**Hand-over after the visit to the electricity distributor**

They are refitting distribution cabinets in workshops and apartment blocks. They need a three-phase, four-wire energy meter that clips on a DIN rail and is read by eye. They want 50,000 a year at a works cost under 18 euros. We make plastic-housed switchgear. Tool money covers six new moulds at most, and assembly is by hand.

**Electrical**
- 3 x 220/380 V, 50 Hz. The whole load passes through the meter: 100 A a phase, and 3 kA for half a cycle in a fault.
- Class 2 to IEC 62053-21, using at most 2 W and 10 VA a phase. Any one live phase must keep it running.
- No earth wire. 4 kV insulation test; 960 °C glow wire at the terminals.
- Indoors, IP20, up to 55 °C in the cabinet.

**Fit**
- Rail EN 60715 TH35-7.5; seven modules, 126 mm.
- The cabinet's front plate has a 46 mm high window. To DIN 43880, only the 45 mm middle band may stand more than 44 mm before the rail's face. The door closes at 75 mm.
- 105 mm high over everything, because of the cable ducts.
- 600 g at most, as cabinets travel with the meters on the rail.

**Cables**
- In at the bottom, out at the top: 4 to 35 mm² rigid (7.6 mm across) or up to 25 mm² flexible, tightened to 2.5 Nm with a PH2 driver.
- They have had burnt terminals from wires pushed in beside the clamp. That must be impossible.

**Use**
- It shows total kWh, each live phase, reverse flow and a test pulse. There is nothing to set.
- Pulse output to IEC 62053-31 on two 1.5 mm² wires. Later versions will bring more signal wires into the same housing.
- Nobody may reach the terminals or open the case without breaking a seal. Their seal wire is 1.2 mm.
- It is exchanged dead, and comes off the rail with a screwdriver at under 20 N.

**Design reasoning**

**What 100 A and a full cabinet ask for**

Four poles share 125 mm, so each has 31.25 mm. The current enters at the bottom and leaves at the top, so the shortest path is a straight bar across the rail. Heights below are measured from the meter's back; the rail's face lies at 5 mm.

The hard cases are 100 A continuously in a 55 °C cabinet, the clamp force at 2.5 Nm, and mains insulation without an earth.

**Sensing the current without heating the meter**

A shunt is cheap, but one of 0.2 mΩ loses 100² x 0.0002 = 2 W in each phase. It also sits at line potential, so three phases need three isolated channels. I choose bought ring transformers, 1:2500, which turn 100 A into 40 mA. Each is 26 mm across and 15 mm long, which leaves 5.25 mm between rings for a wall 1.7 mm thick at its foot.

The 9.5 mm bore sets the bar. A 9 x 3.5 mm section with sharp corners measures 9.66 mm across the diagonal and will not pass. With 1 mm corner radii it measures 9.16 mm and does. The section is 30.6 mm², so 100 A gives 3.3 A/mm². At the 2.5 mm hole for the voltage tap, 21.9 mm² is left, and the density rises to 4.6 A/mm² over a short neck.

The bar is drawn copper, sawn to 76 mm, drilled, tapped and tinned. It needs no bends and no press tool, which helps the cost.

**Clamping a cable that cannot miss**

A bored brass block is the obvious terminal. For a 7.6 mm cable it needs about 14 x 18 x 12 mm, or 26 g before boring. Eight make about 200 g, a third of the mass limit.

I use a folded steel cage round the end of the bar. The M5 screw turns in the cage and bears on the bar, so the cage's floor draws the wire against the bar's back. The force closes inside the clamp and does not load the plastic. It is about 2.5 / (0.2 x 0.005) = 2,500 N.

The cage opens to 8 mm and closes to 0.5 mm, which covers the whole cable range. A thin steel apron under it rises with the floor. At full travel the apron still reaches 0.8 mm below the entry's lower edge, so the space behind the clamp is never open to a wire.

The screw heads are 9.5 mm across and lie under 6.5 mm driver wells. The screws cannot fall out, and a PH2 blade finds them.

**Two boards in the depth of the nose**

One board behind the nose would offer about 119 x 35 mm, shared by the display, the metering and three mains circuits with tall parts. I stack two boards:

- The power board, 119 x 42 mm, lies at 40 mm, just in front of the rings.
- The main board, 119 x 35 mm, lies at 61.6 mm and carries the display and five lamps.

The 20 mm between them takes 16 mm high capacitors. Two pin headers join the boards, so the main board unplugs.

A mains transformer for the supply is heavy and dear. A series capacitor in each phase is neither, and three of them let any one phase run the meter. The 10 VA limit picks the value: 560 nF draws 2π x 50 x 560 nF x 220² = 8.5 VA, while 680 nF would draw 10.3 VA.

**A case that is also the terminal block**

The case parts at 40 mm. The base carries the live metal, so it is flame-retardant polycarbonate. The front is PC-ABS V0. Both are injection moulded with 0.5 degree draft, outer walls mostly 1.5 to 2 mm thick and cored bosses. Slides form the base's top and bottom faces, hooks and latch guide, and the front's hinge and seal holes.

Two tapping screws close the middle and four smaller ones hold the corners, where a terminal screw turned out too far pushes on the front. The front wall and the cable walls also have openings for later signal terminals.

**Sealing everything with two covers**

A lift-off cover would be loose in the installer's hand. I use two hinged clear covers, which also shut off all six case screws, so one seal on each locks both the terminals and the case. The two are the same moulding turned round, which saves a mould. Each snaps over a bead on a lug that takes the seal wire.

The lugs end level with the shut covers, 49 mm from the meter's back, since 1 mm more would put them over the customer's 44 mm line. The lug's hole begins 0.9 mm above the cover. The 1.2 mm wire turns in the 2.5 mm behind the lug and comes back through the 2.4 mm beside it, so it too can stay below the line.

The window's six barbed legs catch inside the nose. It traps the printed nameplate, which hides the three calibration holes.

**Holding the rail and letting go**

Two moulded hooks take the upper lip, and a sprung acetal latch takes the lower one. With the rail centred the latch reaches 1.85 mm behind the lip. Drawing it 2.5 mm clears the lip by 0.65 mm. The height limit lets its end stand 6 mm below the case, where a screwdriver reaches its eye. The spring gives about 2 N/mm: 6 N fitted and 11 N drawn.

**Bought parts**

The transformers, display glass, lamps, headers, sockets and all screws are bought. The screws are standard sizes.

**Order of assembly**

1. Slide the latch, with its spring, from the rail recess down into the base until its arms snap out below.
2. Thread each phase bar through its ring, add cages and screws, and lay the pole in. The neutral has no ring.
3. Add the pulse terminals, screw down the power board and connect the leads.
4. Plug in the main board, close the case with six screws and calibrate.
5. Fit nameplate, window and covers, then the inspection label across the joint.

Apart from the latch and the label, the main units go in from the front.

**Check against the brief**

- Cost: not costed. Parts, hand assembly and the press tools for cages and guards must be added up against 18 euros before release. The shared cover, eight equal clamps, sawn bars and capacitor supply serve it.
- Moulds: met, five.
- Width: met, 125.1 mm with the label. Height: met, 94 mm with the latch, 96.5 mm when it is drawn. Door: met, 67 mm from the rail's face. Mass: met, about 500 g.
- Plate window: met, the nose is at most 44.8 mm high.
- 44 mm line: missed once tolerances count. The shut covers and the seal lugs both reach 49 - 5 = 44 mm from the rail's face, and the rail slot's 0.2 mm play alone can put them over. Both must be lowered. The fit, with seals on, needs testing in the customer's cabinets.
- Cables: met, the entries are 8 x 8 mm. Wire beside the clamp: met over the whole travel.
- 2.5 Nm: to be tested. The cage floor is highly stressed: 2,500 N from a thin wire at the middle of its 11.8 mm span gives 760 MPa with fixed ends, twice that with free ones. Its hardening or thickness must be settled first.
- 100 A at 55 °C: to be tested. There are no vents, so heat leaves through cables and walls.
- 3 kA: to be tested at the clamps. The bar's neck warms by only about 1 K.
- Own use: 10 VA met at 220 V, with 9.4 VA for a capacitor 10% high. The watts are to be tested; I estimate under 0.5 W a phase.
- Running on one phase, indications and pulse output: to be tested.
- Signal wires: met for the pulse wires, under 2 mm across when bare, in 2.4 mm bores. Later terminals have openings, but their seats aren't in the model yet and must be added.
- Class 2: to be tested. Each phase has a gain trimmer but no angle trimmer, so low power factor is the weak point: the ring's phase error must be worked out. The ring must also be specified for the standard's half-wave current test, which saturates ordinary cores.
- 4 kV and glow wire: to be tested.
- IP20: to be tested. A 12 mm finger cannot pass any opening, but its tip enters the 8 mm cable entries, where live metal lies almost 6 mm behind the mouth. The ten spare signal ports stay open to dust.
- Seals: the 1.8 mm lug holes take the wire. Whether a sealed cover can be sprung out of its hinge, a lug torn at the 0.9 mm left over its hole, or the window prised out, is to be tested.
- Release: 11 N from the spring; friction is to be tested. So is the latch's hold when a cabinet travels.
- Cover hinges: the pins enter their ears by only 0.6 mm, the price of snapping in. The lower cover must be held open by hand.

design.py (build123d, millimetres) builds the pieces and their assembly, and ends with product, the parts list, where each made piece names the folder of its shop programs. Its other words: bodies: what moves as one, the first standing still; joins: how the copies of a body hold; joints: a tree, each at 0 in the pose drawn; holds_by: the pair that keeps a setting, or hand, or load; stops: copies that meet at the end of a range; couples: gears, screws, belts and cables; springs: their two ends; order: each copy with the way it comes from, and how far; show: about six seconds of the product at work; stands: false if it is held, hung or bolted down; mounted: what a wall, door or bench holds; yearly: how many are made in a year; spec: the ratings, loads, sizes and flows of such a product; tools: tool points with their payload; harnesses: wires and cables with their ends, holds and runs, cut to length.

FILE: design.py
"""Three-phase four-wire DIN rail energy meter, 3 x 220/380 V, 5(100) A."""
from math import radians, tan

from build123d import *

# Pieces are drawn lying on the meter's back: x across, y up from the rail's centre line, z out from the back.

MIDDLE = [(0, 0)]

# Housing
WIDTH, HEIGHT, DEPTH, CORNER_R = 125, 88, 72, 1.2
WALL, SKIN, RIB, DRAFT, PLAY = 2, 1.5, 1.3, 0.5, 0.2
SEAM_Z, LEDGE_Z, SHOULDER_Z, SHOULDER_Y = 40, 44, 47.8, 26
LIP, LIP_Z = 1, SEAM_Z + 1.5
NOSE_H, PANEL_Z = 44.8, 69.5
RECESS_W, RECESS_H = 120.8, 40
CASE_SCREWS = [(0, 31.2), (0, -31.2)]  # at the bottom of the two wells
WELL_D = 7.5
BOSS_D, BOSS_CORE_D, PILOT_D, PILOT_L, CLEAR_D = 7, 4.2, 2.4, 9.5, 3.2
PARTITION_Y, PARTITION_T, DIVIDER_X, CHAMBER_Z = 28, 1.7, 7.7, 35
BARRIER_X, BARRIER_Z = 6.35, 37.5

# DIN foot for rail EN 60715 TH35-7.5
RAIL_Y, RAIL_Z, RAIL_SLOT = 35.3 / 2, 5, 1.2
HOOK_REACH, MOUTH_Y = 2.6, -21
HOOK_X = 44
LATCH_W, WING_W, HEAD_W, HEAD_Y, TAB_Y = 11, 16.2, 21, -21, -50
LATCH_REACH, LATCH_TRAVEL, RAMP_Z = 2, 2.5, 3.1
SPRING_D, SPRING_WIRE, SPRING_L, SPRING_Y, SPRING_Z = 3, 0.45, 13, -36, 3.4

# Poles L1, L2, L3, N, and the small ports beside them
POLE_PITCH, TERMINAL_Y, DRIVER_D = WIDTH / 4, 35, 6.5  # for a PH2 blade, ISO 8764
POLES = [(i - 1.5) * POLE_PITCH for i in range(4)]
TERMINALS = [(x, s * TERMINAL_Y) for s in (1, -1) for x in POLES]
ENTRY_W, ENTRY_H, ENTRY_Z = 8, 8, 18.5  # for 35 mm2 rigid or 25 mm2 flexible wire, IEC 60999-1
BLIND_H, BLIND_Z, BLIND_DEPTH = 3.6, 34.5, 0.3
PORT_OFFSET, PORT_Y, PORT_Z, PORT_D, PORT_ENTRY = 10.5, 38, 28.6, 4.2, 2.8
PORTS = [x + s * PORT_OFFSET for x in POLES for s in (-1, 1)]
BAR_W, BAR_T, BAR_L, BAR_R = 9, 3.5, 76, 1
BAR_BACK = ENTRY_Z + ENTRY_H / 2
BAR_Z, BAR_FRONT = BAR_BACK + BAR_T / 2, BAR_BACK + BAR_T
TUNNEL_W, TUNNEL_Y, TUNNEL_Z = 11, 38.1, BAR_BACK + 1.2
CAGE_W, CAGE_H, CAGE_T, CAGE_R, CAGE_LAP = 10, 12.1, 1.8, 2.7, 0.1  # width, height and radius inside
CAGE_IN, CAGE_OUT, FLAP_OUT = -6, 3, 5.2  # ends of the cage and of its flaps from the screw's axis
FLAPS, CLAMP_TRAVEL = (5.25, 6.6), 7.5  # shut, the cage's corners meet the conductor and leave 0.5
GROOVE_L, GROOVE_W, GROOVES = 3, 0.8, (-3, 0.6)
GUARD_W, GUARD_L, GUARD_H, GUARD_T = 10, 8, 6.5, 0.6
CAGE_Z = BAR_BACK - ENTRY_H - CAGE_T
SCREW_D, SCREW_L, SCREW_PITCH, SCREW_STOP_Z = 5, 12, 0.8, 41.4  # captive between conductor and driver well
TAP_Y, TAP_D, TAP_L, TAP_PITCH, RING_T = -24, 2.5, 4, 0.45, 0.6  # screw and ring lug of a voltage tap
SENSOR_D, SENSOR_BORE, SENSOR_L, CRADLE_Z = 26, 9.5, 15, 15  # current transformer
PULSE_PORTS = PORTS[5:7]
BLOCK_W, BLOCK_L, BLOCK_H, BLOCK_Y, BLOCK_Z = 4, 12.5, 7, 35.3, 26
BLOCK_BORE, BLOCK_BORE_L, EYE_D, EYE_Y, EYE_Z = 2.4, 8, 1, 35, 31.5
BLOCK_SCREW_D, BLOCK_SCREW_L, BLOCK_SCREW_PITCH, BLOCK_STOP_Z = 2, 6, 0.4, 38
CORNERS = [(x, s * PORT_Y) for s in (1, -1) for x in (PORTS[0], PORTS[-1])]  # the corner holes lead to screws
CORNER_D, CORNER_FLOOR, CORNER_CLEAR_D, CORNER_PILOT_D, CORNER_PILOT_Z = 4.5, 43.3, 2.5, 1.8, 33.2
GUIDE_W, GUIDE_H = 7.2, 6.8  # the wall round a small screw's well

# Terminal covers and seal lugs
COVER_T, PIVOT_Y, PIVOT_Z, PIVOT_D, PIVOT_L = 1.2, 25.7, 46.2, 2.2, 0.8
EAR_T, EAR_Y, EAR_Z = 1.9, 27.8, 48.8
DOGLEG_Y, SWING = (28.7, 30.5), 0.6
DIP_W, DIP_Y, NOTCH_W = 10.5, 37.2, 15
LUG_W, LUG_T, LUG_Y, LUG_Z, LUG_HOLE, LUG_HOLE_Z = 5.6, 1.8, 40.3, 49, 1.8, 47.2
BEAD, BEAD_RAMP, STRIP_Y, STRIP_W, SLOT_H = 0.75, 1.35, 41.5, 1.1, 3  # the cover's catch
NAIL_W, NAIL_H, NAIL_Z = 24, 1.2, 43.2
COVER_BACK, COVER_FRONT = LEDGE_Z + PLAY, SHOULDER_Z + COVER_T

# Front panel
PLATE_T, PLATE_R, NICK_W, NICK_H, WINDOW_T = 0.3, 0.5, 5.8, 1.3, 1.5
WINDOW_W, WINDOW_H = RECESS_W - 0.4, RECESS_H - 0.3
LEG_W, LEG_T, LEG_X = 5, 1.1, (-52, 0, 52)
CATCH_Z, BARB = 63.8, 0.7
VIEW_AT, VIEW_W, VIEW_H, VIEW_R = (-24.5, -0.7), 56, 15, 1
LAMP_D, LAMP_PITCH, LAMP_LIFT = 3.6, 5.08, 1
LAMPS = [(18.6 + i * LAMP_PITCH, 15.7) for i in range(5)]
LABEL_W, LABEL_H, LABEL_R, LABEL_T, LABEL_Z = 24, 40, 2, 0.1, 32.5

# Electronics
BOARD_W, BOARD_T, POWER_H, MAIN_H = 119, 1.6, 42, 35
BOARD_SCREWS = [(POLE_PITCH, 17), (-POLE_PITCH, -14.5)]
HEADER_X, HEADER_L, SOCKET_L, HEADER_PINS = 57.3, 11.5, 8.5, 7
PIN_W, PIN_PITCH, PIN_HOLE = 0.64, 2.54, 1
MAIN_Z = SEAM_Z + BOARD_T + SOCKET_L + HEADER_L
PEGS, PEG_HOLE = [(-51, 13.8), (51, -13.8)], 3
TRIMMERS, TRIMMER_HOLE = [(9.5, 7 * i - 12) for i in range(3)], 3
GLASS_W, GLASS_H, GLASS_T, GLASS_PINS, GLASS_PITCH = 60, 21, 2.7, 9, 5.08
PAD_W, PAD_H, PAD_R, PAD_T, PAD_X = 8, 14, 1, 3, 24
CELLS = [-40 + 27 * i for i in range(3)]  # each phase's part of the power board
TAP_PADS = [(x, -13) for x in (*[x - 2.5 for x in CELLS], POLES[3])]
SENSOR_PLUGS, PULSE_PLUG = [(x, 12.5) for x, _ in TAP_PADS[:3]], (48.5, 16.7)
PASS_W, PASS_Y, PASS_Z = 4, 19, 36  # notches for the leads in board and partition
PASSES = [x for x, _ in SENSOR_PLUGS] + [38.5]


def plan(z, places, w, h=None, r=0):
    """Rectangles w x h, or circles w across, at height z."""
    with BuildSketch(Plane.XY.offset(z)) as sketch:
        with Locations(*places):
            if h is None:
                Circle(w / 2)
            elif r:
                RectangleRounded(w, h, r)
            else:
                Rectangle(w, h)
    return sketch.sketch


def boss(z0, z1, places, w, h=None, r=0, taper=DRAFT, mode=Mode.ADD):
    """Extrudes a plan from z0 to z1, narrowing by its draft on the way."""
    solid = extrude(plan(z0, places, w, h, r), abs(z1 - z0), taper=taper, mode=Mode.PRIVATE)
    add(solid if z1 > z0 else solid.mirror(Plane.XY.offset(z0)), mode=mode)


def pocket(*sizes, **words):
    boss(*sizes, **words, mode=Mode.SUBTRACT)


def across(points, xs, length, mode=Mode.ADD):
    """Extrudes a (y, z) profile along x, centred on each of xs."""
    with BuildSketch(*[Plane.YZ.offset(x) for x in xs]) as profile:
        Polygon(*points, align=None)
    return extrude(profile.sketch, length / 2, both=True, mode=mode)


def rows(xs, y):
    """Places in an upper and a lower row."""
    return [(x, s * y) for s in (1, -1) for x in xs]


def beside(offset, y):
    """Places at both sides of each terminal."""
    return rows([x + s * offset for x in POLES for s in (1, -1)], y)


def base_room():
    """The inside of the base, before its ribs and bosses."""
    with BuildPart() as room:
        boss(LIP_Z, WALL, MIDDLE, WIDTH - 2 * WALL, HEIGHT - 2 * WALL, 1)
        fillet(room.edges().group_by(Axis.Z)[0], 0.6)
        pocket(0, RAIL_Z + WALL, MIDDLE, WIDTH, 2 * (RAIL_Y + WALL))
        across([(MOUTH_Y - 2.7, 0), (-RAIL_Y, 0), (-RAIL_Y, RAIL_Z + WALL - PLAY)], [0], WIDTH, Mode.SUBTRACT)
        pocket(0, RAIL_Z + WALL, [(0, -HEIGHT / 4)], WING_W + 2 * (WALL + 2 * PLAY), HEIGHT / 2)
        pocket(0, RAIL_Z + WALL, [(0, HEAD_Y)], HEAD_W + 2 * WALL, 2 * (LATCH_TRAVEL + WALL))
        # Pillars for the entry tunnels and the corner screws
        pocket(0, BAR_BACK - ENTRY_H, rows(POLES, HEIGHT / 2), 2 * DIVIDER_X, HEIGHT - 2 * TUNNEL_Y)
        pocket(0, TUNNEL_Z, rows(POLES, HEIGHT / 2), TUNNEL_W, HEIGHT - 2 * TUNNEL_Y)
        pocket(0, LIP_Z, rows((WIDTH / 2, -WIDTH / 2), HEIGHT / 2), WIDTH - 2 * (POLES[3] + DIVIDER_X), HEIGHT - 2 * PORT_Y + GUIDE_H)
    return room.part


def base_cores():
    """The hollows of the pillars, open to the back."""
    with BuildPart() as cores:
        boss(0, CAGE_Z, rows(POLES, TUNNEL_Y + SKIN + 1), TUNNEL_W, 2)
        xs, top = (PORTS[0] - 0.4, PORTS[-1] + 0.4), CORNER_PILOT_Z - SKIN
        boss(0, top, rows(xs, PORT_Y + 1), 5, 6)
        boss(top, SEAM_Z - SKIN, rows(xs, PORT_Y + 3), 4.4, 1.4)
    return cores.part


def latch_guide():
    """The two grooves in which the latch's wings run."""
    with BuildPart() as guide:
        with BuildSketch(Plane.XZ.offset(HEIGHT / 2 + 1)):
            with Locations(*[(s * (WING_W / 2 + 2 * PLAY - 2), (WALL + RAIL_Z) / 2) for s in (1, -1)]):
                Rectangle(4, RAIL_Z - WALL)
        extrude(amount=-HEIGHT / 2 - HEAD_Y, taper=DRAFT)
    return guide.part


def base_entries():
    """Wire entries, port entries and blind entries, top and bottom."""
    with BuildPart() as entries:
        for side in (1, -1):
            with BuildSketch(Plane((0, side * TUNNEL_Y, ENTRY_Z), (1, 0, 0), (0, side, 0))):
                with Locations(*[(x, 0) for x in POLES]):
                    Rectangle(ENTRY_W, ENTRY_H)
            extrude(amount=HEIGHT / 2 - TUNNEL_Y, taper=-DRAFT)
            with Locations(*[(x, side * HEIGHT / 2, PORT_Z) for x in PORTS]):
                Box(PORT_ENTRY, 2 * WALL + 1, PORT_ENTRY)
            with Locations(*[(x, side * HEIGHT / 2, BLIND_Z) for x in POLES]):
                Box(ENTRY_W, 2 * BLIND_DEPTH, BLIND_H)
    return entries.part


def make_base():
    with BuildPart() as base:
        boss(SEAM_Z, 0, MIDDLE, WIDTH, HEIGHT, CORNER_R)
        fillet(base.edges().group_by(Axis.Z)[0], 0.6)
        boss(SEAM_Z, LIP_Z, MIDDLE, WIDTH - 2 * LIP - PLAY, HEIGHT - 2 * LIP - PLAY, 0.5)
        add(base_room(), mode=Mode.SUBTRACT)
        # Terminal pockets with cage stops and slots for the conductors
        bay = HEIGHT / 2 - PARTITION_Y - 1
        boss(WALL, SEAM_Z, rows([0], PARTITION_Y), WIDTH - WALL, PARTITION_T)
        boss(WALL, LIP_Z, beside(DIVIDER_X, BLOCK_Y), PARTITION_T, bay)
        boss(WALL, CAGE_Z - GUARD_T, beside(2, PARTITION_Y + GUARD_L / 2), SKIN, GUARD_L)
        pocket(SEAM_Z, BAR_BACK, rows(POLES, PARTITION_Y), BAR_W + 3 * PLAY, 4)
        # Walls that give each pole a chamber of its own
        with BuildPart():
            boss(WALL, CHAMBER_Z, [(x + POLE_PITCH / 2, 0) for x in POLES[:3]], PARTITION_T, 2 * PARTITION_Y)
            add(base_room(), mode=Mode.INTERSECT)
        # Seats of the pulse terminals and the notch for their lead
        seats = [(POLE_PITCH, BLOCK_Y + s * 2.4) for s in (1, -1)]
        boss(WALL, BLOCK_Z, seats, POLE_PITCH - 2 * DIVIDER_X, SKIN)
        boss(WALL, PORT_Z + 1, seats, POLE_PITCH - 2 * PORT_OFFSET - BLOCK_W, SKIN)
        pocket(SEAM_Z, PASS_Z, [(POLE_PITCH, PARTITION_Y)], PASS_W, 4)
        # Cradles of the current transformers
        boss(RAIL_Z + WALL, CRADLE_Z, rows(POLES[:3], SENSOR_L / 4), 21, RIB)
        boss(RAIL_Z + WALL, CRADLE_Z - 1, [(x, 0) for x in POLES[:3]], RIB, SENSOR_L + 4)
        with Locations(*[(x, 0, BAR_Z) for x in POLES[:3]]):
            Cylinder(SENSOR_D / 2 + 0.05, SENSOR_L + 3 * PLAY, rotation=(90, 0, 0), mode=Mode.SUBTRACT)
        # Board rests, and screw bosses cored from behind
        rests = rows([POLES[0] - DIVIDER_X, POLES[3] + DIVIDER_X], PARTITION_Y - 4.5)
        boss(WALL, SEAM_Z, rests, PARTITION_T, 9)
        screws = CASE_SCREWS + BOARD_SCREWS
        boss(WALL, SEAM_Z, screws, BOSS_D)
        pocket(0, SEAM_Z - PILOT_L - WALL, screws, BOSS_CORE_D)
        pocket(SEAM_Z, SEAM_Z - PILOT_L, screws, PILOT_D)
        pocket(LIP_Z, CORNER_PILOT_Z, CORNERS, CORNER_PILOT_D)
        add(base_cores(), mode=Mode.SUBTRACT)
        # Rail recess with two fixed hooks; its lower mouth is chamfered so that the meter swings on
        tip, throat = RAIL_Y - HOOK_REACH, RAIL_Z - RAIL_SLOT
        pocket(0, RAIL_Z, MIDDLE, WIDTH + 2, 2 * RAIL_Y + 0.1)
        across([(MOUTH_Y, 0), (-RAIL_Y, 0), (-RAIL_Y, throat)], [0], WIDTH, Mode.SUBTRACT)
        with BuildSketch(Plane.YZ.offset(HOOK_X)):
            Polygon((tip, 0), (RAIL_Y + 1, 0), (RAIL_Y + 1, throat), (RAIL_Y - 1.2, throat), (tip, 1.4), align=None)
        mirror(extrude(amount=WIDTH / 2 - HOOK_X - 0.5, taper=DRAFT), Plane.YZ)
        # Latch channel and spring seat
        pocket(0, RAIL_Z, [(0, -HEIGHT / 4)], LATCH_W + 3 * PLAY, HEIGHT / 2)
        pocket(0, RAIL_Z, [(0, (HEAD_Y - LATCH_TRAVEL) / 2)], HEAD_W + 3 * PLAY, LATCH_TRAVEL - HEAD_Y)
        add(latch_guide(), mode=Mode.SUBTRACT)
        boss(RAIL_Z, WALL, [(0, SPRING_Y - WALL / 2)], SPRING_D - PLAY, WALL)
        add(base_entries(), mode=Mode.SUBTRACT)
    return base.part


def shoulder_plan(z, inset, start, swing=0):
    """The outline of the upper cover, set in by inset and beginning at y = start; swing is room at the doglegs and behind the pivots."""
    wide, narrow, top = WIDTH / 2 - inset, WIDTH / 2 - EAR_T - PLAY - inset - swing, HEIGHT / 2 - inset
    low, high = (y + inset / 2 + swing for y in DOGLEG_Y)
    half = [(narrow, start), (narrow, low), (wide, high), (wide, top)]
    with BuildSketch(Plane.XY.offset(z)) as sketch:
        Polygon(*half, *[(-x, y) for x, y in reversed(half)], align=None)
        fillet(sketch.vertices().group_by(Axis.Y)[-1], max(CORNER_R - inset, 0.4))
    return sketch.sketch


def seal_dip(floor, width):
    """Cuts the dip round the upper seal lug: a 45 degree ramp down to a floor."""
    foot = DIP_Y + (floor - LEDGE_Z) * tan(radians(45 / 2))
    return across([(foot, floor), (HEIGHT, floor), (HEIGHT, floor + 6), (foot - 6, floor + 6)], [0], width, Mode.SUBTRACT)


def front_room():
    """The inside of the front case, before its ribs."""
    with BuildPart() as room:
        extrude(shoulder_plan(SEAM_Z, COVER_T + SKIN, SHOULDER_Y + SKIN, SWING), SHOULDER_Z - SKIN - SEAM_Z, taper=DRAFT)
        seal_dip(LEDGE_Z - SKIN, NOTCH_W + 2 * SKIN)
        mirror(about=Plane.XZ)
        boss(SEAM_Z, LIP_Z + PLAY, MIDDLE, WIDTH - 2 * LIP + PLAY, HEIGHT - 2 * LIP + PLAY, 0.4)
        boss(SEAM_Z, LEDGE_Z - SKIN, MIDDLE, WIDTH - 2 * WALL - PLAY, HEIGHT - 2 * WALL - PLAY)
        boss(SEAM_Z, PANEL_Z - SKIN, MIDDLE, WIDTH - 2 * (WALL + PLAY), NOSE_H - 2 * SKIN, 0.8)
        fillet(room.edges().group_by(Axis.Z)[-1], 0.4)
    return room.part


def pulse_wells():
    """The driver holes of the pulse terminals, which narrow to less than the screws' heads."""
    with BuildPart() as wells:
        boss(SHOULDER_Z, BLOCK_STOP_Z, [(x, PORT_Y) for x in PULSE_PORTS], PORT_D, taper=3)
    return wells.part


def make_front_case():
    with BuildPart() as shoulder:
        extrude(shoulder_plan(LEDGE_Z, COVER_T + PLAY, SHOULDER_Y, SWING), SHOULDER_Z - LEDGE_Z, taper=DRAFT)
        seal_dip(LEDGE_Z, NOTCH_W)
        # Seal lug, with the bead that keeps the cover shut
        boss(LEDGE_Z, LUG_Z, [(0, LUG_Y)], LUG_W, LUG_T)
        fillet(shoulder.edges().group_by(Axis.Z)[-1], 0.7)
        y, low, high = LUG_Y + LUG_T / 2, PIVOT_Z - 2 * BEAD_RAMP, PIVOT_Z + 2 * BEAD_RAMP
        across([(y - BEAD, low), (y + BEAD, PIVOT_Z), (y - BEAD, high)], [0], LUG_W / 2)
        with Locations((0, LUG_Y, LUG_HOLE_Z)):
            Cylinder(LUG_HOLE / 2, 2 * LUG_T, rotation=(90, 0, 0), mode=Mode.SUBTRACT)
        # Hinge ears
        boss(LEDGE_Z, EAR_Z, [(s * (WIDTH - EAR_T - 0.1) / 2, EAR_Y - 3) for s in (1, -1)], EAR_T - 0.1, 6)
        fillet(shoulder.edges().filter_by(Axis.X).filter_by_position(Axis.Z, EAR_Z - 0.1, EAR_Z + 0.1).group_by(Axis.Y)[-1], 1.5)
        with Locations(*[(s * (WIDTH - EAR_T) / 2, PIVOT_Y, PIVOT_Z) for s in (1, -1)]):
            Cylinder(PIVOT_D / 2, EAR_T + PLAY, rotation=(0, 90, 0), mode=Mode.SUBTRACT)
        # Ramps that lead the cover's pivots to their holes
        with BuildSketch(Plane.XZ.offset(-PIVOT_Y)):
            x = WIDTH / 2 - EAR_T
            Polygon((x - PLAY, PIVOT_Z + PIVOT_D / 2 + 0.1), (x + PIVOT_L + 0.1, EAR_Z), (x - PLAY, EAR_Z), align=None)
            mirror(about=Plane.YZ)
        extrude(amount=PIVOT_D / 2, both=True, mode=Mode.SUBTRACT)
    with BuildPart() as case:
        boss(SEAM_Z, DEPTH, MIDDLE, WIDTH, NOSE_H, CORNER_R)
        fillet(case.edges().group_by(Axis.Z)[-1], 0.7)
        boss(SEAM_Z, LEDGE_Z, MIDDLE, WIDTH, HEIGHT, CORNER_R)
        with PolarLocations(0, 2):
            add(shoulder.part)
        add(front_room(), mode=Mode.SUBTRACT)
        pocket(LEDGE_Z, NAIL_Z, rows([0], HEIGHT / 2), NAIL_W, 2 * NAIL_H)  # lets a nail under the cover
        # Barriers that lap the base's dividers, and tongues that hold conductors and pulse terminals down
        under = SHOULDER_Z - SKIN
        boss(under, LIP_Z + PLAY, beside(BARRIER_X, BLOCK_Y - 0.7), RIB, 15.2)
        boss(under, BARRIER_Z, beside(BARRIER_X, BLOCK_Y), RIB, BLOCK_L + 2 * PLAY)
        boss(under, BAR_FRONT + PLAY, rows(POLES, PARTITION_Y), BAR_W, SKIN)
        boss(under, BLOCK_Z + BLOCK_H + PLAY, [(x, PARTITION_Y + 3) for x in PULSE_PORTS], RIB, 4)
        # Wells whose ends keep the terminal screws and the pulse screws in their threads
        boss(under, SCREW_STOP_Z, TERMINALS, DRIVER_D + 2 * RIB)
        boss(under, LEDGE_Z - SKIN, TERMINALS, 2 * BARRIER_X, RIB)
        pulse = [(x, PORT_Y) for x in PULSE_PORTS]
        boss(under, LIP_Z + PLAY, pulse, GUIDE_W, GUIDE_H)
        boss(LIP_Z + PLAY, BLOCK_STOP_Z, [(x + s, y) for (x, y), s in zip(pulse, (1, -1))], BLOCK_W, GUIDE_H - 1)
        # Wells of the case screws, and screwdriver holes
        boss(under, LIP_Z, CORNERS, GUIDE_W, GUIDE_H)
        with BuildPart():
            boss(under, SEAM_Z, CASE_SCREWS, WELL_D + 2 * RIB)
            add(front_room(), mode=Mode.INTERSECT)
        pocket(SHOULDER_Z, SEAM_Z + SKIN, CASE_SCREWS, WELL_D)
        pocket(SHOULDER_Z, SEAM_Z, CASE_SCREWS, CLEAR_D, taper=0)
        pocket(SHOULDER_Z, CORNER_FLOOR, CORNERS, CORNER_D)
        pocket(SHOULDER_Z, LIP_Z, CORNERS, CORNER_CLEAR_D, taper=0)
        pocket(SHOULDER_Z, SCREW_STOP_Z, TERMINALS, DRIVER_D)
        add(pulse_wells(), mode=Mode.SUBTRACT)
        pocket(SHOULDER_Z, LEDGE_Z - SKIN, [p for p in rows(PORTS, PORT_Y) if p not in pulse + CORNERS], PORT_D)
        # Pegs that centre the main board and keep it in its sockets
        boss(PANEL_Z - SKIN, MAIN_Z + BOARD_T + PLAY, PEGS, 2 * PEG_HOLE, RIB)
        boss(PANEL_Z - SKIN, MAIN_Z - 1, PEGS, PEG_HOLE - 0.1)
        boss(MAIN_Z - 1, MAIN_Z - 4, PEGS, PEG_HOLE - 0.3, taper=15)
        # Panel recess with its openings, and ledges for the window's legs
        pocket(DEPTH, PANEL_Z, MIDDLE, RECESS_W, RECESS_H, 0.4)
        pocket(PANEL_Z, PANEL_Z - SKIN, [VIEW_AT], GLASS_W + 1, GLASS_H + 1.5)
        pocket(PANEL_Z, PANEL_Z - SKIN, LAMPS, LAMP_D)
        pocket(PANEL_Z, PANEL_Z - SKIN, TRIMMERS, TRIMMER_HOLE)
        boss(PANEL_Z, CATCH_Z + PLAY, rows(LEG_X, RECESS_H / 2 + 0.5), LEG_W + 2, 1)
        pocket(PANEL_Z, PANEL_Z - SKIN, rows(LEG_X, RECESS_H / 2 - 1), LEG_W + 3 * PLAY, 2, taper=0)
    return case.part


def cover_room():
    """The hollow behind a terminal cover."""
    with BuildPart() as room:
        extrude(shoulder_plan(COVER_BACK, COVER_T, NOSE_H / 2), SHOULDER_Z - COVER_BACK, taper=DRAFT)
        seal_dip(COVER_BACK, DIP_W + 2 * COVER_T)
        with BuildSketch(Plane.YZ):
            SlotCenterPoint((HEIGHT / 2, PIVOT_Z), (PIVOT_Y, PIVOT_Z), 2 * (SHOULDER_Z - PIVOT_Z))
            Rectangle(HEIGHT, PIVOT_Z + 1, align=Align.MIN)
        extrude(amount=WIDTH, both=True, mode=Mode.INTERSECT)
    return room.part


def make_terminal_cover():
    with BuildPart() as cover:
        extrude(shoulder_plan(COVER_BACK, 0, NOSE_H / 2 - 1), COVER_FRONT - COVER_BACK, taper=DRAFT)
        fillet(cover.edges().group_by(Axis.Z)[-1], 0.8)
        # The hinge edge curls round the pivots
        with BuildSketch(Plane.YZ) as side:
            with Locations((PIVOT_Y - COVER_FRONT + PIVOT_Z, COVER_BACK)):
                Rectangle(HEIGHT / 2, COVER_FRONT - COVER_BACK, align=Align.MIN)
            fillet(side.vertices().group_by(Axis.X)[0].sort_by(Axis.Y)[-1], COVER_FRONT - PIVOT_Z)
            Rectangle(PIVOT_Y - PIVOT_Z + COVER_BACK, DEPTH, align=Align.MIN, mode=Mode.SUBTRACT)
            fillet(side.vertices().group_by(Axis.X)[0].sort_by(Axis.Y)[0], PIVOT_Z - COVER_BACK)
        extrude(amount=WIDTH, both=True, mode=Mode.INTERSECT)
        with Locations((0, PIVOT_Y, PIVOT_Z)):
            Cylinder((PIVOT_D - 0.3) / 2, WIDTH - 2 * (EAR_T + PLAY - PIVOT_L), rotation=(0, 90, 0))
        seal_dip(COVER_BACK + COVER_T, DIP_W)
        add(cover_room(), mode=Mode.SUBTRACT)
        # The lug's window leaves a strip across the dip, which springs over the bead
        pocket(COVER_BACK, COVER_FRONT, [(0, STRIP_Y - SLOT_H / 2), (0, STRIP_Y + STRIP_W + SLOT_H / 2)], DIP_W, SLOT_H, 0.5, taper=0)
    return cover.part


def make_window():
    back, y, tip = PANEL_Z + PLATE_T, WINDOW_H / 2, CATCH_Z - 2
    leg = [(y - LEG_T, back), (y - 1, tip), (y - 0.2, tip), (y + BARB, CATCH_Z - 0.5), (y + BARB, CATCH_Z), (y + 0.06, CATCH_Z), (y, back)]
    with BuildPart() as window:
        across(leg, LEG_X, LEG_W)
        mirror(about=Plane.XZ)
        boss(back, tip, rows(LEG_X, y), LEG_W, LEG_W, mode=Mode.INTERSECT)
        boss(back, back + WINDOW_T, MIDDLE, WINDOW_W, WINDOW_H, PLATE_R)
    return window.part


def make_nameplate():
    with BuildPart() as plate:
        with BuildSketch():
            RectangleRounded(WINDOW_W, WINDOW_H, PLATE_R)
            with Locations(*rows(LEG_X, WINDOW_H / 2)):
                RectangleRounded(NICK_W, 2 * NICK_H, PLATE_R, mode=Mode.SUBTRACT)
            with Locations(VIEW_AT):
                RectangleRounded(VIEW_W, VIEW_H, VIEW_R, mode=Mode.SUBTRACT)
            with Locations(*LAMPS):
                Circle(LAMP_D / 2, mode=Mode.SUBTRACT)
        extrude(amount=PLATE_T)
    return plate.part


def make_label():
    with BuildPart() as label:
        boss(0, LABEL_T, MIDDLE, LABEL_W, LABEL_H, LABEL_R, taper=0)
    return label.part


def make_rail_latch():
    back, front, catch = PLAY, RAIL_Z - 0.3, RAIL_Z - RAIL_SLOT
    tip, foot = LATCH_REACH - RAIL_Y, (SEAM_Z - RAIL_Z) * tan(radians(DRAFT)) - HEIGHT / 2
    with BuildPart() as latch:
        boss(back, front, [(0, (HEAD_Y + TAB_Y) / 2)], LATCH_W, HEAD_Y - TAB_Y, taper=0)
        fillet(latch.edges().filter_by(Axis.Z).group_by(Axis.Y)[0], 1.5)
        # Ramped head that catches behind the rail's lip
        across([(HEAD_Y, back), (tip - 2.3, back), (tip, RAMP_Z), (tip, catch - 0.3), (tip - 0.6, catch), (HEAD_Y, catch)], [0], HEAD_W)
        # Wings, whose barbed arms snap out under the base and stop the latch
        with BuildSketch(Plane.XY.offset(WALL + 2 * PLAY)):
            root, edge = LATCH_W / 2, WING_W / 2
            Polygon((root, HEAD_Y), (root, foot + 12), (edge - 1.3, foot + 12), (edge - 1.3, foot - 3), (edge, foot - 3),
                    (edge + 1, foot - 0.6), (edge + 1, foot), (edge, foot), (edge, HEAD_Y), align=None)
            mirror(about=Plane.YZ)
        extrude(amount=front - WALL - 2 * PLAY)
        # Spring trough, coring and screwdriver eye
        seat, floor = SPRING_Y + SPRING_L, SPRING_Z - SPRING_D / 2 - 0.1
        pocket(front, floor, [(0, (seat + TAB_Y) / 2)], SPRING_D + 0.3, seat - TAB_Y, taper=0)
        pocket(front, floor, [(s * 3.5, (seat + foot) / 2) for s in (1, -1)], 1.3, seat - foot)
        pocket(catch, floor, [(0, HEAD_Y + 1.9)], HEAD_W - 3, 1.2)
        pocket(front, back, [(0, TAB_Y + 3.4)], 6, 2.4, 0.6)
    return latch.part


def make_latch_spring():
    with BuildPart() as spring:
        boss(0, SPRING_L, MIDDLE, SPRING_D, taper=0)
        Hole(SPRING_D / 2 - SPRING_WIRE)
    return spring.part


def make_conductor():
    with BuildPart() as bar:
        with BuildSketch(Plane.XZ):
            RectangleRounded(BAR_W, BAR_T, BAR_R)
        extrude(amount=BAR_L / 2, both=True)
        with Locations((0, TAP_Y)):
            Hole(TAP_D / 2)
    return bar.part


def make_clamp_cage():
    """A strip folded into a frame; its wider ends lap at the front, are laser-welded, and then tapped together."""
    inner, outer, t = CAGE_W / 2, CAGE_W / 2 + CAGE_T, CAGE_T
    low, high = t + CAGE_H, 2 * t + CAGE_H + CAGE_LAP
    under, over = inner - CAGE_R - FLAPS[0], FLAPS[1] - inner + CAGE_R
    inside = [(inner, low), (inner, t), (-inner, t), (-inner, high)]
    outside = [(-outer, high + t), (-outer, 0), (outer, 0), (outer, low + t)]
    with BuildPart() as cage:
        with BuildSketch(Plane.XZ.offset(-CAGE_IN)) as strip:
            Polygon((under, low), *inside, (over, high), (over, high + t), *outside, (under, low + t), align=None)
            for corners, radius in ((inside, CAGE_R), (outside, CAGE_R + t)):
                fillet([strip.vertices().sort_by_distance(c)[0] for c in corners], radius)
        extrude(amount=CAGE_IN - FLAP_OUT)
        # Floor and walls end short of the flaps, behind the entry tunnel
        with BuildSketch(Plane.YZ):
            with Locations((CAGE_OUT, low - CAGE_R)):
                RectangleRounded(CAGE_H, 2 * CAGE_H, 0.5, align=(Align.MIN, Align.MAX))
        extrude(amount=CAGE_W, both=True, mode=Mode.SUBTRACT)
        pocket(high + t, low - 1, MIDDLE, SCREW_D, taper=0)
        pocket(t, t - 0.2, [(0, y) for y in GROOVES], GROOVE_L, GROOVE_W, taper=0)
    return cage.part


def make_wire_guard():
    """An apron under the cage, which shuts the entry behind it as it rises."""
    t, y = GUARD_T, CAGE_OUT
    with BuildPart() as guard:
        with BuildSketch(Plane.YZ) as strip:
            Polygon((y - GUARD_L, 0), (y - GUARD_L, -t), (y - t, -t), (y - t, -GUARD_H), (y, -GUARD_H), (y, 0), align=None)
            for corner, radius in (((y - t, -t), t), ((y, 0), 2 * t)):
                fillet(strip.vertices().sort_by_distance(corner)[0], radius)
        extrude(amount=GUARD_W / 2, both=True)
    return guard.part


def make_pulse_terminal():
    with BuildPart() as block:
        boss(BLOCK_Z, BLOCK_Z + BLOCK_H, [(0, BLOCK_Y)], BLOCK_W, BLOCK_L, taper=0)
        with Locations((0, BLOCK_Y + BLOCK_L / 2, PORT_Z)):
            Cylinder(BLOCK_BORE / 2, 2 * BLOCK_BORE_L, rotation=(90, 0, 0), mode=Mode.SUBTRACT)
        pocket(BLOCK_Z + BLOCK_H, PORT_Z, [(0, PORT_Y)], BLOCK_SCREW_D, taper=0)
        # The lead is hooked through this eye and soldered
        with Locations((0, EYE_Y, EYE_Z)):
            Cylinder(EYE_D / 2, BLOCK_W, rotation=(0, 90, 0), mode=Mode.SUBTRACT)
    return block.part


def make_current_transformer():
    with BuildPart() as ring:
        Cylinder(SENSOR_D / 2, SENSOR_L, rotation=(90, 0, 0))
        fillet(ring.edges().filter_by(GeomType.CIRCLE), 0.8)
        Cylinder(SENSOR_BORE / 2, SENSOR_L, rotation=(90, 0, 0), mode=Mode.SUBTRACT)
    return ring.part


def header_pins(x):
    return [(x, ((HEADER_PINS - 1) / 2 - i) * PIN_PITCH) for i in range(HEADER_PINS)]


def display_pins():
    return [(VIEW_AT[0] + s * (i - GLASS_PINS // 2) * GLASS_PITCH, VIEW_AT[1] - s * GLASS_H / 2) for s in (1, -1) for i in range(GLASS_PINS)]


def make_power_board():
    with BuildPart() as board:
        boss(0, BOARD_T, MIDDLE, BOARD_W, POWER_H, taper=0)
        with BuildSketch():
            with Locations(*[(x, POWER_H / 2) for x in PASSES]):
                SlotCenterToCenter(POWER_H - 2 * PASS_Y, PASS_W, rotation=90)
        extrude(amount=BOARD_T, mode=Mode.SUBTRACT)
        with Locations(*BOARD_SCREWS):
            Hole(CLEAR_D / 2)
        with Locations(*header_pins(-HEADER_X), *header_pins(HEADER_X)):
            Hole(PIN_HOLE / 2)
    return board.part


def make_main_board():
    with BuildPart() as board:
        boss(0, BOARD_T, MIDDLE, BOARD_W, MAIN_H, taper=0)
        with Locations(*header_pins(-HEADER_X), *header_pins(HEADER_X), *display_pins()):
            Hole(PIN_HOLE / 2)
        with Locations(*LAMPS), GridLocations(PIN_PITCH, 0, 2, 1):
            Hole(0.45)
        with Locations(*PEGS):
            Hole(PEG_HOLE / 2)
    return board.part


def make_pin_header():
    with BuildPart() as header:
        boss(-6, HEADER_L + 3, header_pins(0), PIN_W, PIN_W, taper=0)
        for z in (0, HEADER_L - PIN_PITCH):
            boss(z, z + PIN_PITCH, MIDDLE, PIN_PITCH, HEADER_PINS * PIN_PITCH, taper=0)
    return header.part


def make_pin_socket():
    with BuildPart() as socket:
        boss(0, SOCKET_L, MIDDLE, PIN_PITCH, HEADER_PINS * PIN_PITCH, taper=0)
        boss(0, -3, header_pins(0), PIN_W, PIN_W, taper=0)
        pocket(SOCKET_L, 2, header_pins(0), PIN_W, PIN_W, taper=0)
    return socket.part


def make_display():
    with BuildPart() as display:
        boss(PAD_T, PAD_T + GLASS_T, [VIEW_AT], GLASS_W, GLASS_H, taper=0)
        boss(-2.4, PAD_T + GLASS_T / 2, display_pins(), 0.7, 0.5, taper=0)
    return display.part


def make_display_pad():
    with BuildPart() as pad:
        boss(0, PAD_T, MIDDLE, PAD_W, PAD_H, PAD_R, taper=0)
    return pad.part


def make_lamp():
    with BuildPart() as lamp:
        boss(0, 5.2, MIDDLE, 3, taper=0)
        fillet(lamp.edges().sort_by(Axis.Z)[-1], 1.4)
        boss(0, 1, MIDDLE, 3.8, taper=0)
        boss(0, -4, [(s * PIN_PITCH / 2, 0) for s in (1, -1)], 0.5, 0.45, taper=0)
    return lamp.part


def make_screw(d, length, head_d, head_h, point):
    """A pan head screw with a cross recess."""
    with BuildPart() as screw:
        boss(0, head_h, MIDDLE, head_d, taper=0)
        with Locations((0, 0, head_h)):
            Sphere(1.6 * d, align=(Align.CENTER, Align.CENTER, Align.MAX), mode=Mode.INTERSECT)
        boss(0, -length, MIDDLE, d, taper=0)
        chamfer(screw.edges().sort_by(Axis.Z)[0], point)
        arm = [(-d / 2, head_h), (-d / 6, head_h / 3), (d / 6, head_h / 3), (d / 2, head_h)]
        add(across(arm, [0], d / 5, Mode.SUBTRACT), rotation=(0, 0, 90), mode=Mode.SUBTRACT)
    return screw.part


def at(x, y, z):
    """A point of the meter, as it hangs upright on its rail."""
    return [x, -z, y - TAB_Y]


def place(x=0, y=0, z=0):
    return Location(at(x, y, z), (90, 0, 0))

if __name__ == "__main__":
    cover, conductor, cage, lamp = make_terminal_cover(), make_conductor(), make_clamp_cage(), make_lamp()
    sensor, block, header, pad = make_current_transformer(), make_pulse_terminal(), make_pin_header(), make_display_pad()
    guard, socket = make_wire_guard(), make_pin_socket()
    terminal_screw = make_screw(SCREW_D, SCREW_L, 9.5, 3.7, 0.6)
    pulse_screw = make_screw(BLOCK_SCREW_D, BLOCK_SCREW_L, 4, 1.6, 0.25)
    tap_screw = make_screw(TAP_D, TAP_L, 5, 2.1, 0.3)
    tapping_screw, corner_screw = make_screw(2.9, 9.5, 5.5, 2.4, 1), make_screw(2.2, 9.5, 4.2, 1.8, 0.8)
    label_x = WIDTH / 2 - (SEAM_Z - LABEL_Z) * tan(radians(DRAFT))
    assembly = Compound(children=[
        place() * make_base(),  # Base-1
        place() * make_front_case(),  # Front case-1
        *[place() * Rot(Z=a) * cover for a in (0, 180)],  # Terminal cover
        place() * make_window(),  # Window-1
        place(z=PANEL_Z) * make_nameplate(),  # Nameplate-1
        place(label_x, 0, LABEL_Z) * Rot(Y=90 + DRAFT) * make_label(),  # Label-1
        place() * make_rail_latch(),  # Rail latch-1
        place(0, SPRING_Y, SPRING_Z) * Rot(X=-90) * make_latch_spring(),  # Latch spring-1
        *[place(x, 0, BAR_Z) * conductor for x in POLES],  # Conductor
        *[place(x, 0, BAR_Z) * sensor for x in POLES[:3]],  # Current transformer
        *[place(x, y, CAGE_Z) * Rot(Z=0 if y > 0 else 180) * cage for x, y in TERMINALS],  # Clamp cage
        *[place(x, y, CAGE_Z) * Rot(Z=0 if y > 0 else 180) * guard for x, y in TERMINALS],  # Wire guard
        *[place(x, y, BAR_FRONT + SCREW_L) * terminal_screw for x, y in TERMINALS],  # Terminal screw
        *[place(x, TAP_Y, BAR_FRONT + RING_T) * tap_screw for x in POLES],  # Tap screw
        *[place(x) * block for x in PULSE_PORTS],  # Pulse terminal
        *[place(x, PORT_Y, PORT_Z + BLOCK_BORE / 2 + BLOCK_SCREW_L) * pulse_screw for x in PULSE_PORTS],  # Pulse screw
        place(z=SEAM_Z) * make_power_board(),  # Power board-1
        *[place(x, y, SEAM_Z + BOARD_T) * tapping_screw for x, y in BOARD_SCREWS],  # Board screw
        *[place(s * HEADER_X, 0, SEAM_Z + BOARD_T) * socket for s in (-1, 1)],  # Pin socket
        *[place(s * HEADER_X, 0, MAIN_Z - HEADER_L) * header for s in (-1, 1)],  # Pin header
        place(z=MAIN_Z) * make_main_board(),  # Main board-1
        *[place(VIEW_AT[0] + s * PAD_X, VIEW_AT[1], MAIN_Z + BOARD_T) * pad for s in (-1, 1)],  # Display pad
        place(z=MAIN_Z + BOARD_T) * make_display(),  # Display-1
        *[place(x, y, MAIN_Z + BOARD_T + LAMP_LIFT) * lamp for x, y in LAMPS],  # Lamp
        *[place(x, y, SEAM_Z + SKIN) * tapping_screw for x, y in CASE_SCREWS],  # Case screw
        *[place(x, y, CORNER_FLOOR) * corner_screw for x, y in CORNERS],  # Corner screw
    ])

FRONT, BACK, UP, DOWN = [0, -1, 0], [0, 1, 0], [0, 0, 1], [0, 0, -1]
CLAMPS = range(1, len(TERMINALS) + 1)
CLAMP_TURN = 360 * CLAMP_TRAVEL / SCREW_PITCH
COVER_OPEN, PULSE_OPEN = 91.7, -2.5 * 360
WHITE = "#eeeef2 plastic"


def copies(name, count):
    return [f"{name}-{i + 1}" for i in range(count)]


def put(names, way=FRONT, travel=50):
    return {"put": names, "from": way, "travel": travel}


def pole_steps(i):
    cages = [{"group": f"cage {k}", "steps": [{"put": [f"Clamp cage-{k}"]}, put([f"Wire guard-{k}"], BACK, 10)]} for k in (i, i + 4)]
    steps = [{"put": [f"Conductor-{i}"]}]
    if i < len(POLES):
        steps.append(put([f"Current transformer-{i}"], UP, 55))
    steps += [put([f"@cage {i}"], UP, 20), put([f"@cage {i + 4}"], DOWN, 20),
              put([f"Terminal screw-{i}", f"Terminal screw-{i + 4}"], travel=20)]
    return [*cages, {"group": f"pole {i}", "steps": steps}, put([f"@pole {i}"])]


def tap(i):
    """A voltage tap is soldered and glued to the power board beforehand; its crimped lug is screwed to the conductor."""
    net, colour = (("L1", "brown"), ("L2", "black"), ("L3", "grey"), ("GND", "blue"))[i]
    (x, y), side = TAP_PADS[i], (1, 1, -1, -1)[i]
    return {"name": f"Voltage tap {i + 1}", "after": "Power board-1",
            "ends": {"bar": {"on": f"Conductor-{i + 1}", "by": f"ring M{TAP_D}", "at": at(POLES[i], TAP_Y, BAR_FRONT),
                             "out": [side, 0, 0], "row": FRONT, "after": "Board screw-1"},
                     "pad": {"board": "Power board-1", "ref": f"J{i + 3}", "by": "solder", "out": BACK}},
            "holds": {"dab": {"by": "glue", "on": "Power board-1", "at": at(x + 7 * side, y - 5, SEAM_Z - 2.7), "along": [-side, 0, 1]}},
            "runs": [["bar", 20, "dab", 11.5, "pad"]],
            "wires": [[net, "bar.1", "pad.1", f"AWG24 PTFE {colour}", 0.04]]}


def glued(i):
    """A dab of silicone on a lead in its notch of the power board."""
    return {"by": "glue", "on": "Power board-1", "at": at(PASSES[i], PASS_Y - 0.5, SEAM_Z + BOARD_T / 2), "along": FRONT}


def sensor_leads(i):
    """The two leads of a current transformer, plugged in from the front."""
    phase = "ABC"[i]
    return {"name": f"Sensor leads {i + 1}", "after": "Board screw-1",
            "ends": {"ring": {"on": f"Current transformer-{i + 1}", "by": "lead", "at": at(POLES[i], SENSOR_L / 2, BAR_Z + 9), "out": UP, "row": [1, 0, 0]},
                     "plug": {"board": "Power board-1", "ref": f"J{i + 7}", "keyed": "it reaches only its own socket"}},
            "holds": {"notch": glued(i)},
            "runs": [{"via": ["ring", 18, "notch", 24, "plug"], "cover": "twisted"}],
            "wires": [[f"I{phase}P", "ring.1", "plug.1", "AWG26 PTFE red", 0.04], [f"I{phase}N", "ring.2", "plug.2", "AWG26 PTFE white", 0.04]]}


def pulse_lead():
    """The lead from the pulse terminals to the optocoupler, sleeved where it passes live parts."""
    ports = {f"port{i}": {"on": f"Pulse terminal-{i}", "by": "solder", "after": f"Pulse terminal-{i}",
                          "at": at(x + s * BLOCK_W / 2, EYE_Y, EYE_Z), "out": [s, 0, 0]} for i, x, s in zip((1, 2), PULSE_PORTS, (1, -1))}
    return {"name": "Pulse lead", "after": "Board screw-1",
            "ends": {**ports, "plug": {"board": "Power board-1", "ref": "J10"}},
            "holds": {"wall": {"by": "glue", "on": "Base-1", "at": at(POLE_PITCH, PARTITION_Y, PASS_Z + 1.5), "along": DOWN}, "notch": glued(3)},
            "runs": [*[[port, 12, "wall"] for port in ports], {"via": ["wall", 18, "notch", 29, "plug"], "cover": "sleeve"}],
            "wires": [["S0_P", "port1.1", "plug.1", "AWG26 PTFE orange", 0.03], ["S0_N", "port2.1", "plug.2", "AWG26 PTFE violet", 0.03]]}


product = {
    "name": "Three-phase DIN rail energy meter",
    "yearly": 50000,
    "pieces": {
        "Base": {"folder": "base", "material": "PC V0", "finish": WHITE},
        "Front case": {"folder": "front_case", "material": "PC-ABS V0", "finish": WHITE},
        "Terminal cover": {"folder": "terminal_cover", "material": "PC V0", "finish": "clear"},
        "Window": {"folder": "window", "material": "PC", "finish": "clear"},
        "Nameplate": {"folder": "nameplate", "material": "PC", "finish": "#d0d0da plastic"},
        "Label": {"folder": "label", "material": "PET", "finish": "#e6e6f0 plastic"},
        "Rail latch": {"folder": "rail_latch", "material": "acetal (POM)", "finish": "white plastic"},
        "Latch spring": {"folder": "latch_spring", "material": "spring steel", "finish": "blackened steel"},
        "Conductor": {"folder": "conductor", "material": "copper ETP", "finish": "tin"},
        "Clamp cage": {"folder": "clamp_cage", "material": "case-hardening steel 16MnCr5", "finish": "zinc steel"},
        "Wire guard": {"folder": "wire_guard", "material": "steel DC01", "finish": "zinc steel"},
        "Pulse terminal": {"folder": "pulse_terminal", "material": "brass C360", "finish": "tin"},
        "Power board": {"folder": "power_board", "material": "FR4", "finish": "green plastic"},
        "Main board": {"folder": "main_board", "material": "FR4", "finish": "green plastic"},
        "Display pad": {"folder": "display_pad", "material": "foam", "finish": "black rubber"},
        # The material named for transformer, header and socket is that of their plastic bodies
        "Current transformer": {"bought": "current transformer 100 A 1:2500, potted ring 26 x 9.5 x 15 with leads",
                                "material": "PBT-GF30", "finish": "black plastic", "grams": 20},
        "Display": {"bought": "LCD glass 60 x 21, 7 digits, 4 commons, 18 pins, 5 V", "material": "glass", "finish": "#555a55 plastic", "grams": 9},
        "Pin header": {"bought": "board stacking pin header 1x7, pitch 2.54, stack 11.5", "material": "PA6", "finish": "black plastic", "grams": 1},
        "Pin socket": {"bought": "female header 1x7, pitch 2.54, 8.5 high", "material": "PA6", "finish": "black plastic", "grams": 0.6},
        "Lamp": {"bought": "LED 3", "finish": "#3c4438 plastic"},
        "Terminal screw": {"bought": "ISO7045 M5x12", "finish": "zinc steel"},
        "Tap screw": {"bought": "ISO7045 M2.5x4", "finish": "zinc steel"},
        "Pulse screw": {"bought": "ISO7045 M2x6", "finish": "zinc steel"},
        "Board screw": {"bought": "TAPPING 2.9x9.5", "finish": "zinc steel"},
        "Case screw": {"bought": "TAPPING 2.9x9.5", "finish": "zinc steel"},
        "Corner screw": {"bought": "TAPPING 2.2x9.5", "finish": "blackened steel"},
    },
    "bodies": {
        "frame": ["Base-1"],
        "latch": ["Rail latch-1"],
        **{f"cover {i}": [f"Terminal cover-{i}"] for i in (1, 2)},
        **{f"cage {i}": [f"Clamp cage-{i}", f"Wire guard-{i}"] for i in CLAMPS},
        **{f"screw {i}": [f"Terminal screw-{i}"] for i in CLAMPS},
        **{f"pulse screw {i}": [f"Pulse screw-{i}"] for i in (1, 2)},
    },
    "joins": [
        # Latch and covers are snapped in and then stay free on their joints
        ["Rail latch-1", "Base-1", "snap"],
        *[[c, "Front case-1", "snap"] for c in ["Window-1", *copies("Terminal cover", 2)]],
        *[["Label-1", half, "glue"] for half in ("Base-1", "Front case-1")],
        *[[c, "Main board-1", "solder"] for c in ["Display-1", *copies("Lamp", 5)]],
        *[[c, "Main board-1", "glue"] for c in copies("Display pad", 2)],
        *[[c, "Base-1", "glue"] for c in copies("Current transformer", 3)],
        *[[c, "Main board-1", "solder"] for c in copies("Pin header", 2)],
        *[[c, "Power board-1", "solder"] for c in copies("Pin socket", 2)],
        *[[f"Wire guard-{i}", f"Clamp cage-{i}", "weld"] for i in CLAMPS],  # laser spots, made with the cage's seam
    ],
    "joints": [
        {"name": "latch", "type": "slide", "on": "frame", "moves": "latch", "at": at(0, HEAD_Y, SPRING_Z), "axis": DOWN, "range": [0, LATCH_TRAVEL]},
        # The beads hold the covers shut; open, the upper one lies on the nose and a hand holds the lower one
        *[{"name": f"cover {i}", "type": "hinge", "on": "frame", "moves": f"cover {i}", "at": at(0, s * PIVOT_Y, PIVOT_Z), "axis": [s, 0, 0],
           "range": [0, COVER_OPEN], "holds_by": "hand"} for i, s in ((1, 1), (2, -1))],
        # A terminal screw turns in its cage and floats 0.4 between conductor and driver well
        *[{"name": f"screw {i}", "type": "hinge", "on": "frame", "moves": f"screw {i}", "at": at(x, y, SEAM_Z), "axis": BACK,
           "range": [0, CLAMP_TURN]} for i, (x, y) in enumerate(TERMINALS, 1)],
        *[{"name": f"cage {i}", "type": "slide", "on": "frame", "moves": f"cage {i}", "at": at(x, y, BAR_Z), "axis": FRONT,
           "range": [0, CLAMP_TRAVEL]} for i, (x, y) in enumerate(TERMINALS, 1)],
        *[{"name": f"pulse screw {i}", "type": "screw", "on": "frame", "moves": f"pulse screw {i}", "at": at(x, PORT_Y, PORT_Z), "axis": BACK,
           "pitch": BLOCK_SCREW_PITCH, "range": [PULSE_OPEN, 5 * 360]} for i, x in enumerate(PULSE_PORTS, 1)],
    ],
    "couples": [{"follows": f"cage {i}", "drive": f"screw {i}", "ratio": SCREW_PITCH / 360,
                 "between": [f"Clamp cage-{i}", f"Terminal screw-{i}"]} for i in CLAMPS],
    "stops": [
        *[{"joint": "latch", "at": end, "between": ["Rail latch-1", "Base-1"]} for end in (0, LATCH_TRAVEL)],
        *[{"joint": f"cover {i}", "at": end, "between": [f"Terminal cover-{i}", "Front case-1"]} for i in (1, 2) for end in (0, COVER_OPEN)],
        *[{"joint": f"cage {i}", "at": 0, "between": [f"Wire guard-{i}", "Base-1"]} for i in CLAMPS],
        *[{"joint": f"cage {i}", "at": CLAMP_TRAVEL, "between": [f"Clamp cage-{i}", f"Conductor-{(i - 1) % 4 + 1}"]} for i in CLAMPS],
        *[{"joint": f"pulse screw {i}", "at": PULSE_OPEN, "between": [f"Pulse screw-{i}", "Front case-1"]} for i in (1, 2)],
    ],
    "springs": [{"copy": "Latch spring-1", "from": ["frame", at(0, SPRING_Y, SPRING_Z)], "to": ["latch", at(0, SPRING_Y + SPRING_L, SPRING_Z)]}],
    "harnesses": [*map(tap, range(4)), *map(sensor_leads, range(3)), pulse_lead()],
    "order": [
        {"put": ["Base-1"]},
        {"group": "latch", "steps": [{"put": ["Rail latch-1"]}, put(["Latch spring-1"], travel=10)]},
        {"put": ["@latch"], "path": [[0, 0, 33], [0, 10, 0]]},
        *[step for i in (1, 2, 3, 4) for step in pole_steps(i)],
        *[{"group": f"port {i}", "steps": [{"put": [f"Pulse terminal-{i}"]}, put([f"Pulse screw-{i}"], travel=10)]} for i in (1, 2)],
        *[put([f"@port {i}"]) for i in (1, 2)],
        {"group": "power board", "steps": [{"put": ["Power board-1"]}, put(copies("Pin socket", 2), travel=10)]},
        put(["@power board"]),
        put(copies("Board screw", 2)),
        put(copies("Tap screw", 4)),
        {"group": "main board", "steps": [{"put": ["Main board-1"]}, put(copies("Display pad", 2), travel=10),
                                          put(copies("Pin header", 2), BACK, 10), put(["Display-1", *copies("Lamp", 5)], travel=15)]},
        put(["@main board"]),
        put(["Front case-1"]),
        put(copies("Case screw", 2) + copies("Corner screw", 4)),
        put(["Nameplate-1"]),
        put(["Window-1"]),
        put(copies("Terminal cover", 2)),
        put(["Label-1"], [1, 0, 0], 10),
    ],
    "show": [
        {"move": {"latch": LATCH_TRAVEL}, "seconds": 0.4},
        {"move": {"latch": 0}, "seconds": 0.3},
        {"move": {"cover 1": 90, "cover 2": 90}, "seconds": 1.2},
        {"move": {f"screw {i}": CLAMP_TURN / 2 for i in CLAMPS}, "seconds": 1.8},
        {"move": {"cover 1": 0, "cover 2": 0}, "seconds": 1.2},
        {"light": True, "seconds": 1.4},
    ],
    "stands": False,
    "mounted": ["Base-1"],
    "spec": {
        "size": [WIDTH, DEPTH, HEIGHT / 2 - TAB_Y],
        "mates": [["Base-1", "DIN foot"]],
        "swap": {"pull": FRONT, "grip": "Front case-1", "release": "latch", "live": False, "tools": True},
        "volts": 380, "amps": 100, "hz": 50, "ka": 3, "bil_kv": 6, "watts": 2, "watts_lost": 5, "cooling": "AN", "ip": 20, "grams": 500,
        "work": [{"drive": "latch", "by": "hand", "out": "latch", "travel": LATCH_TRAVEL},
                 {"drive": "screw 1", "by": "hand", "out": "cage 1", "travel": CLAMP_TRAVEL}],
        "loads": [{"joint": "screw 1", "newton_metres": 2.5}],
    },
}
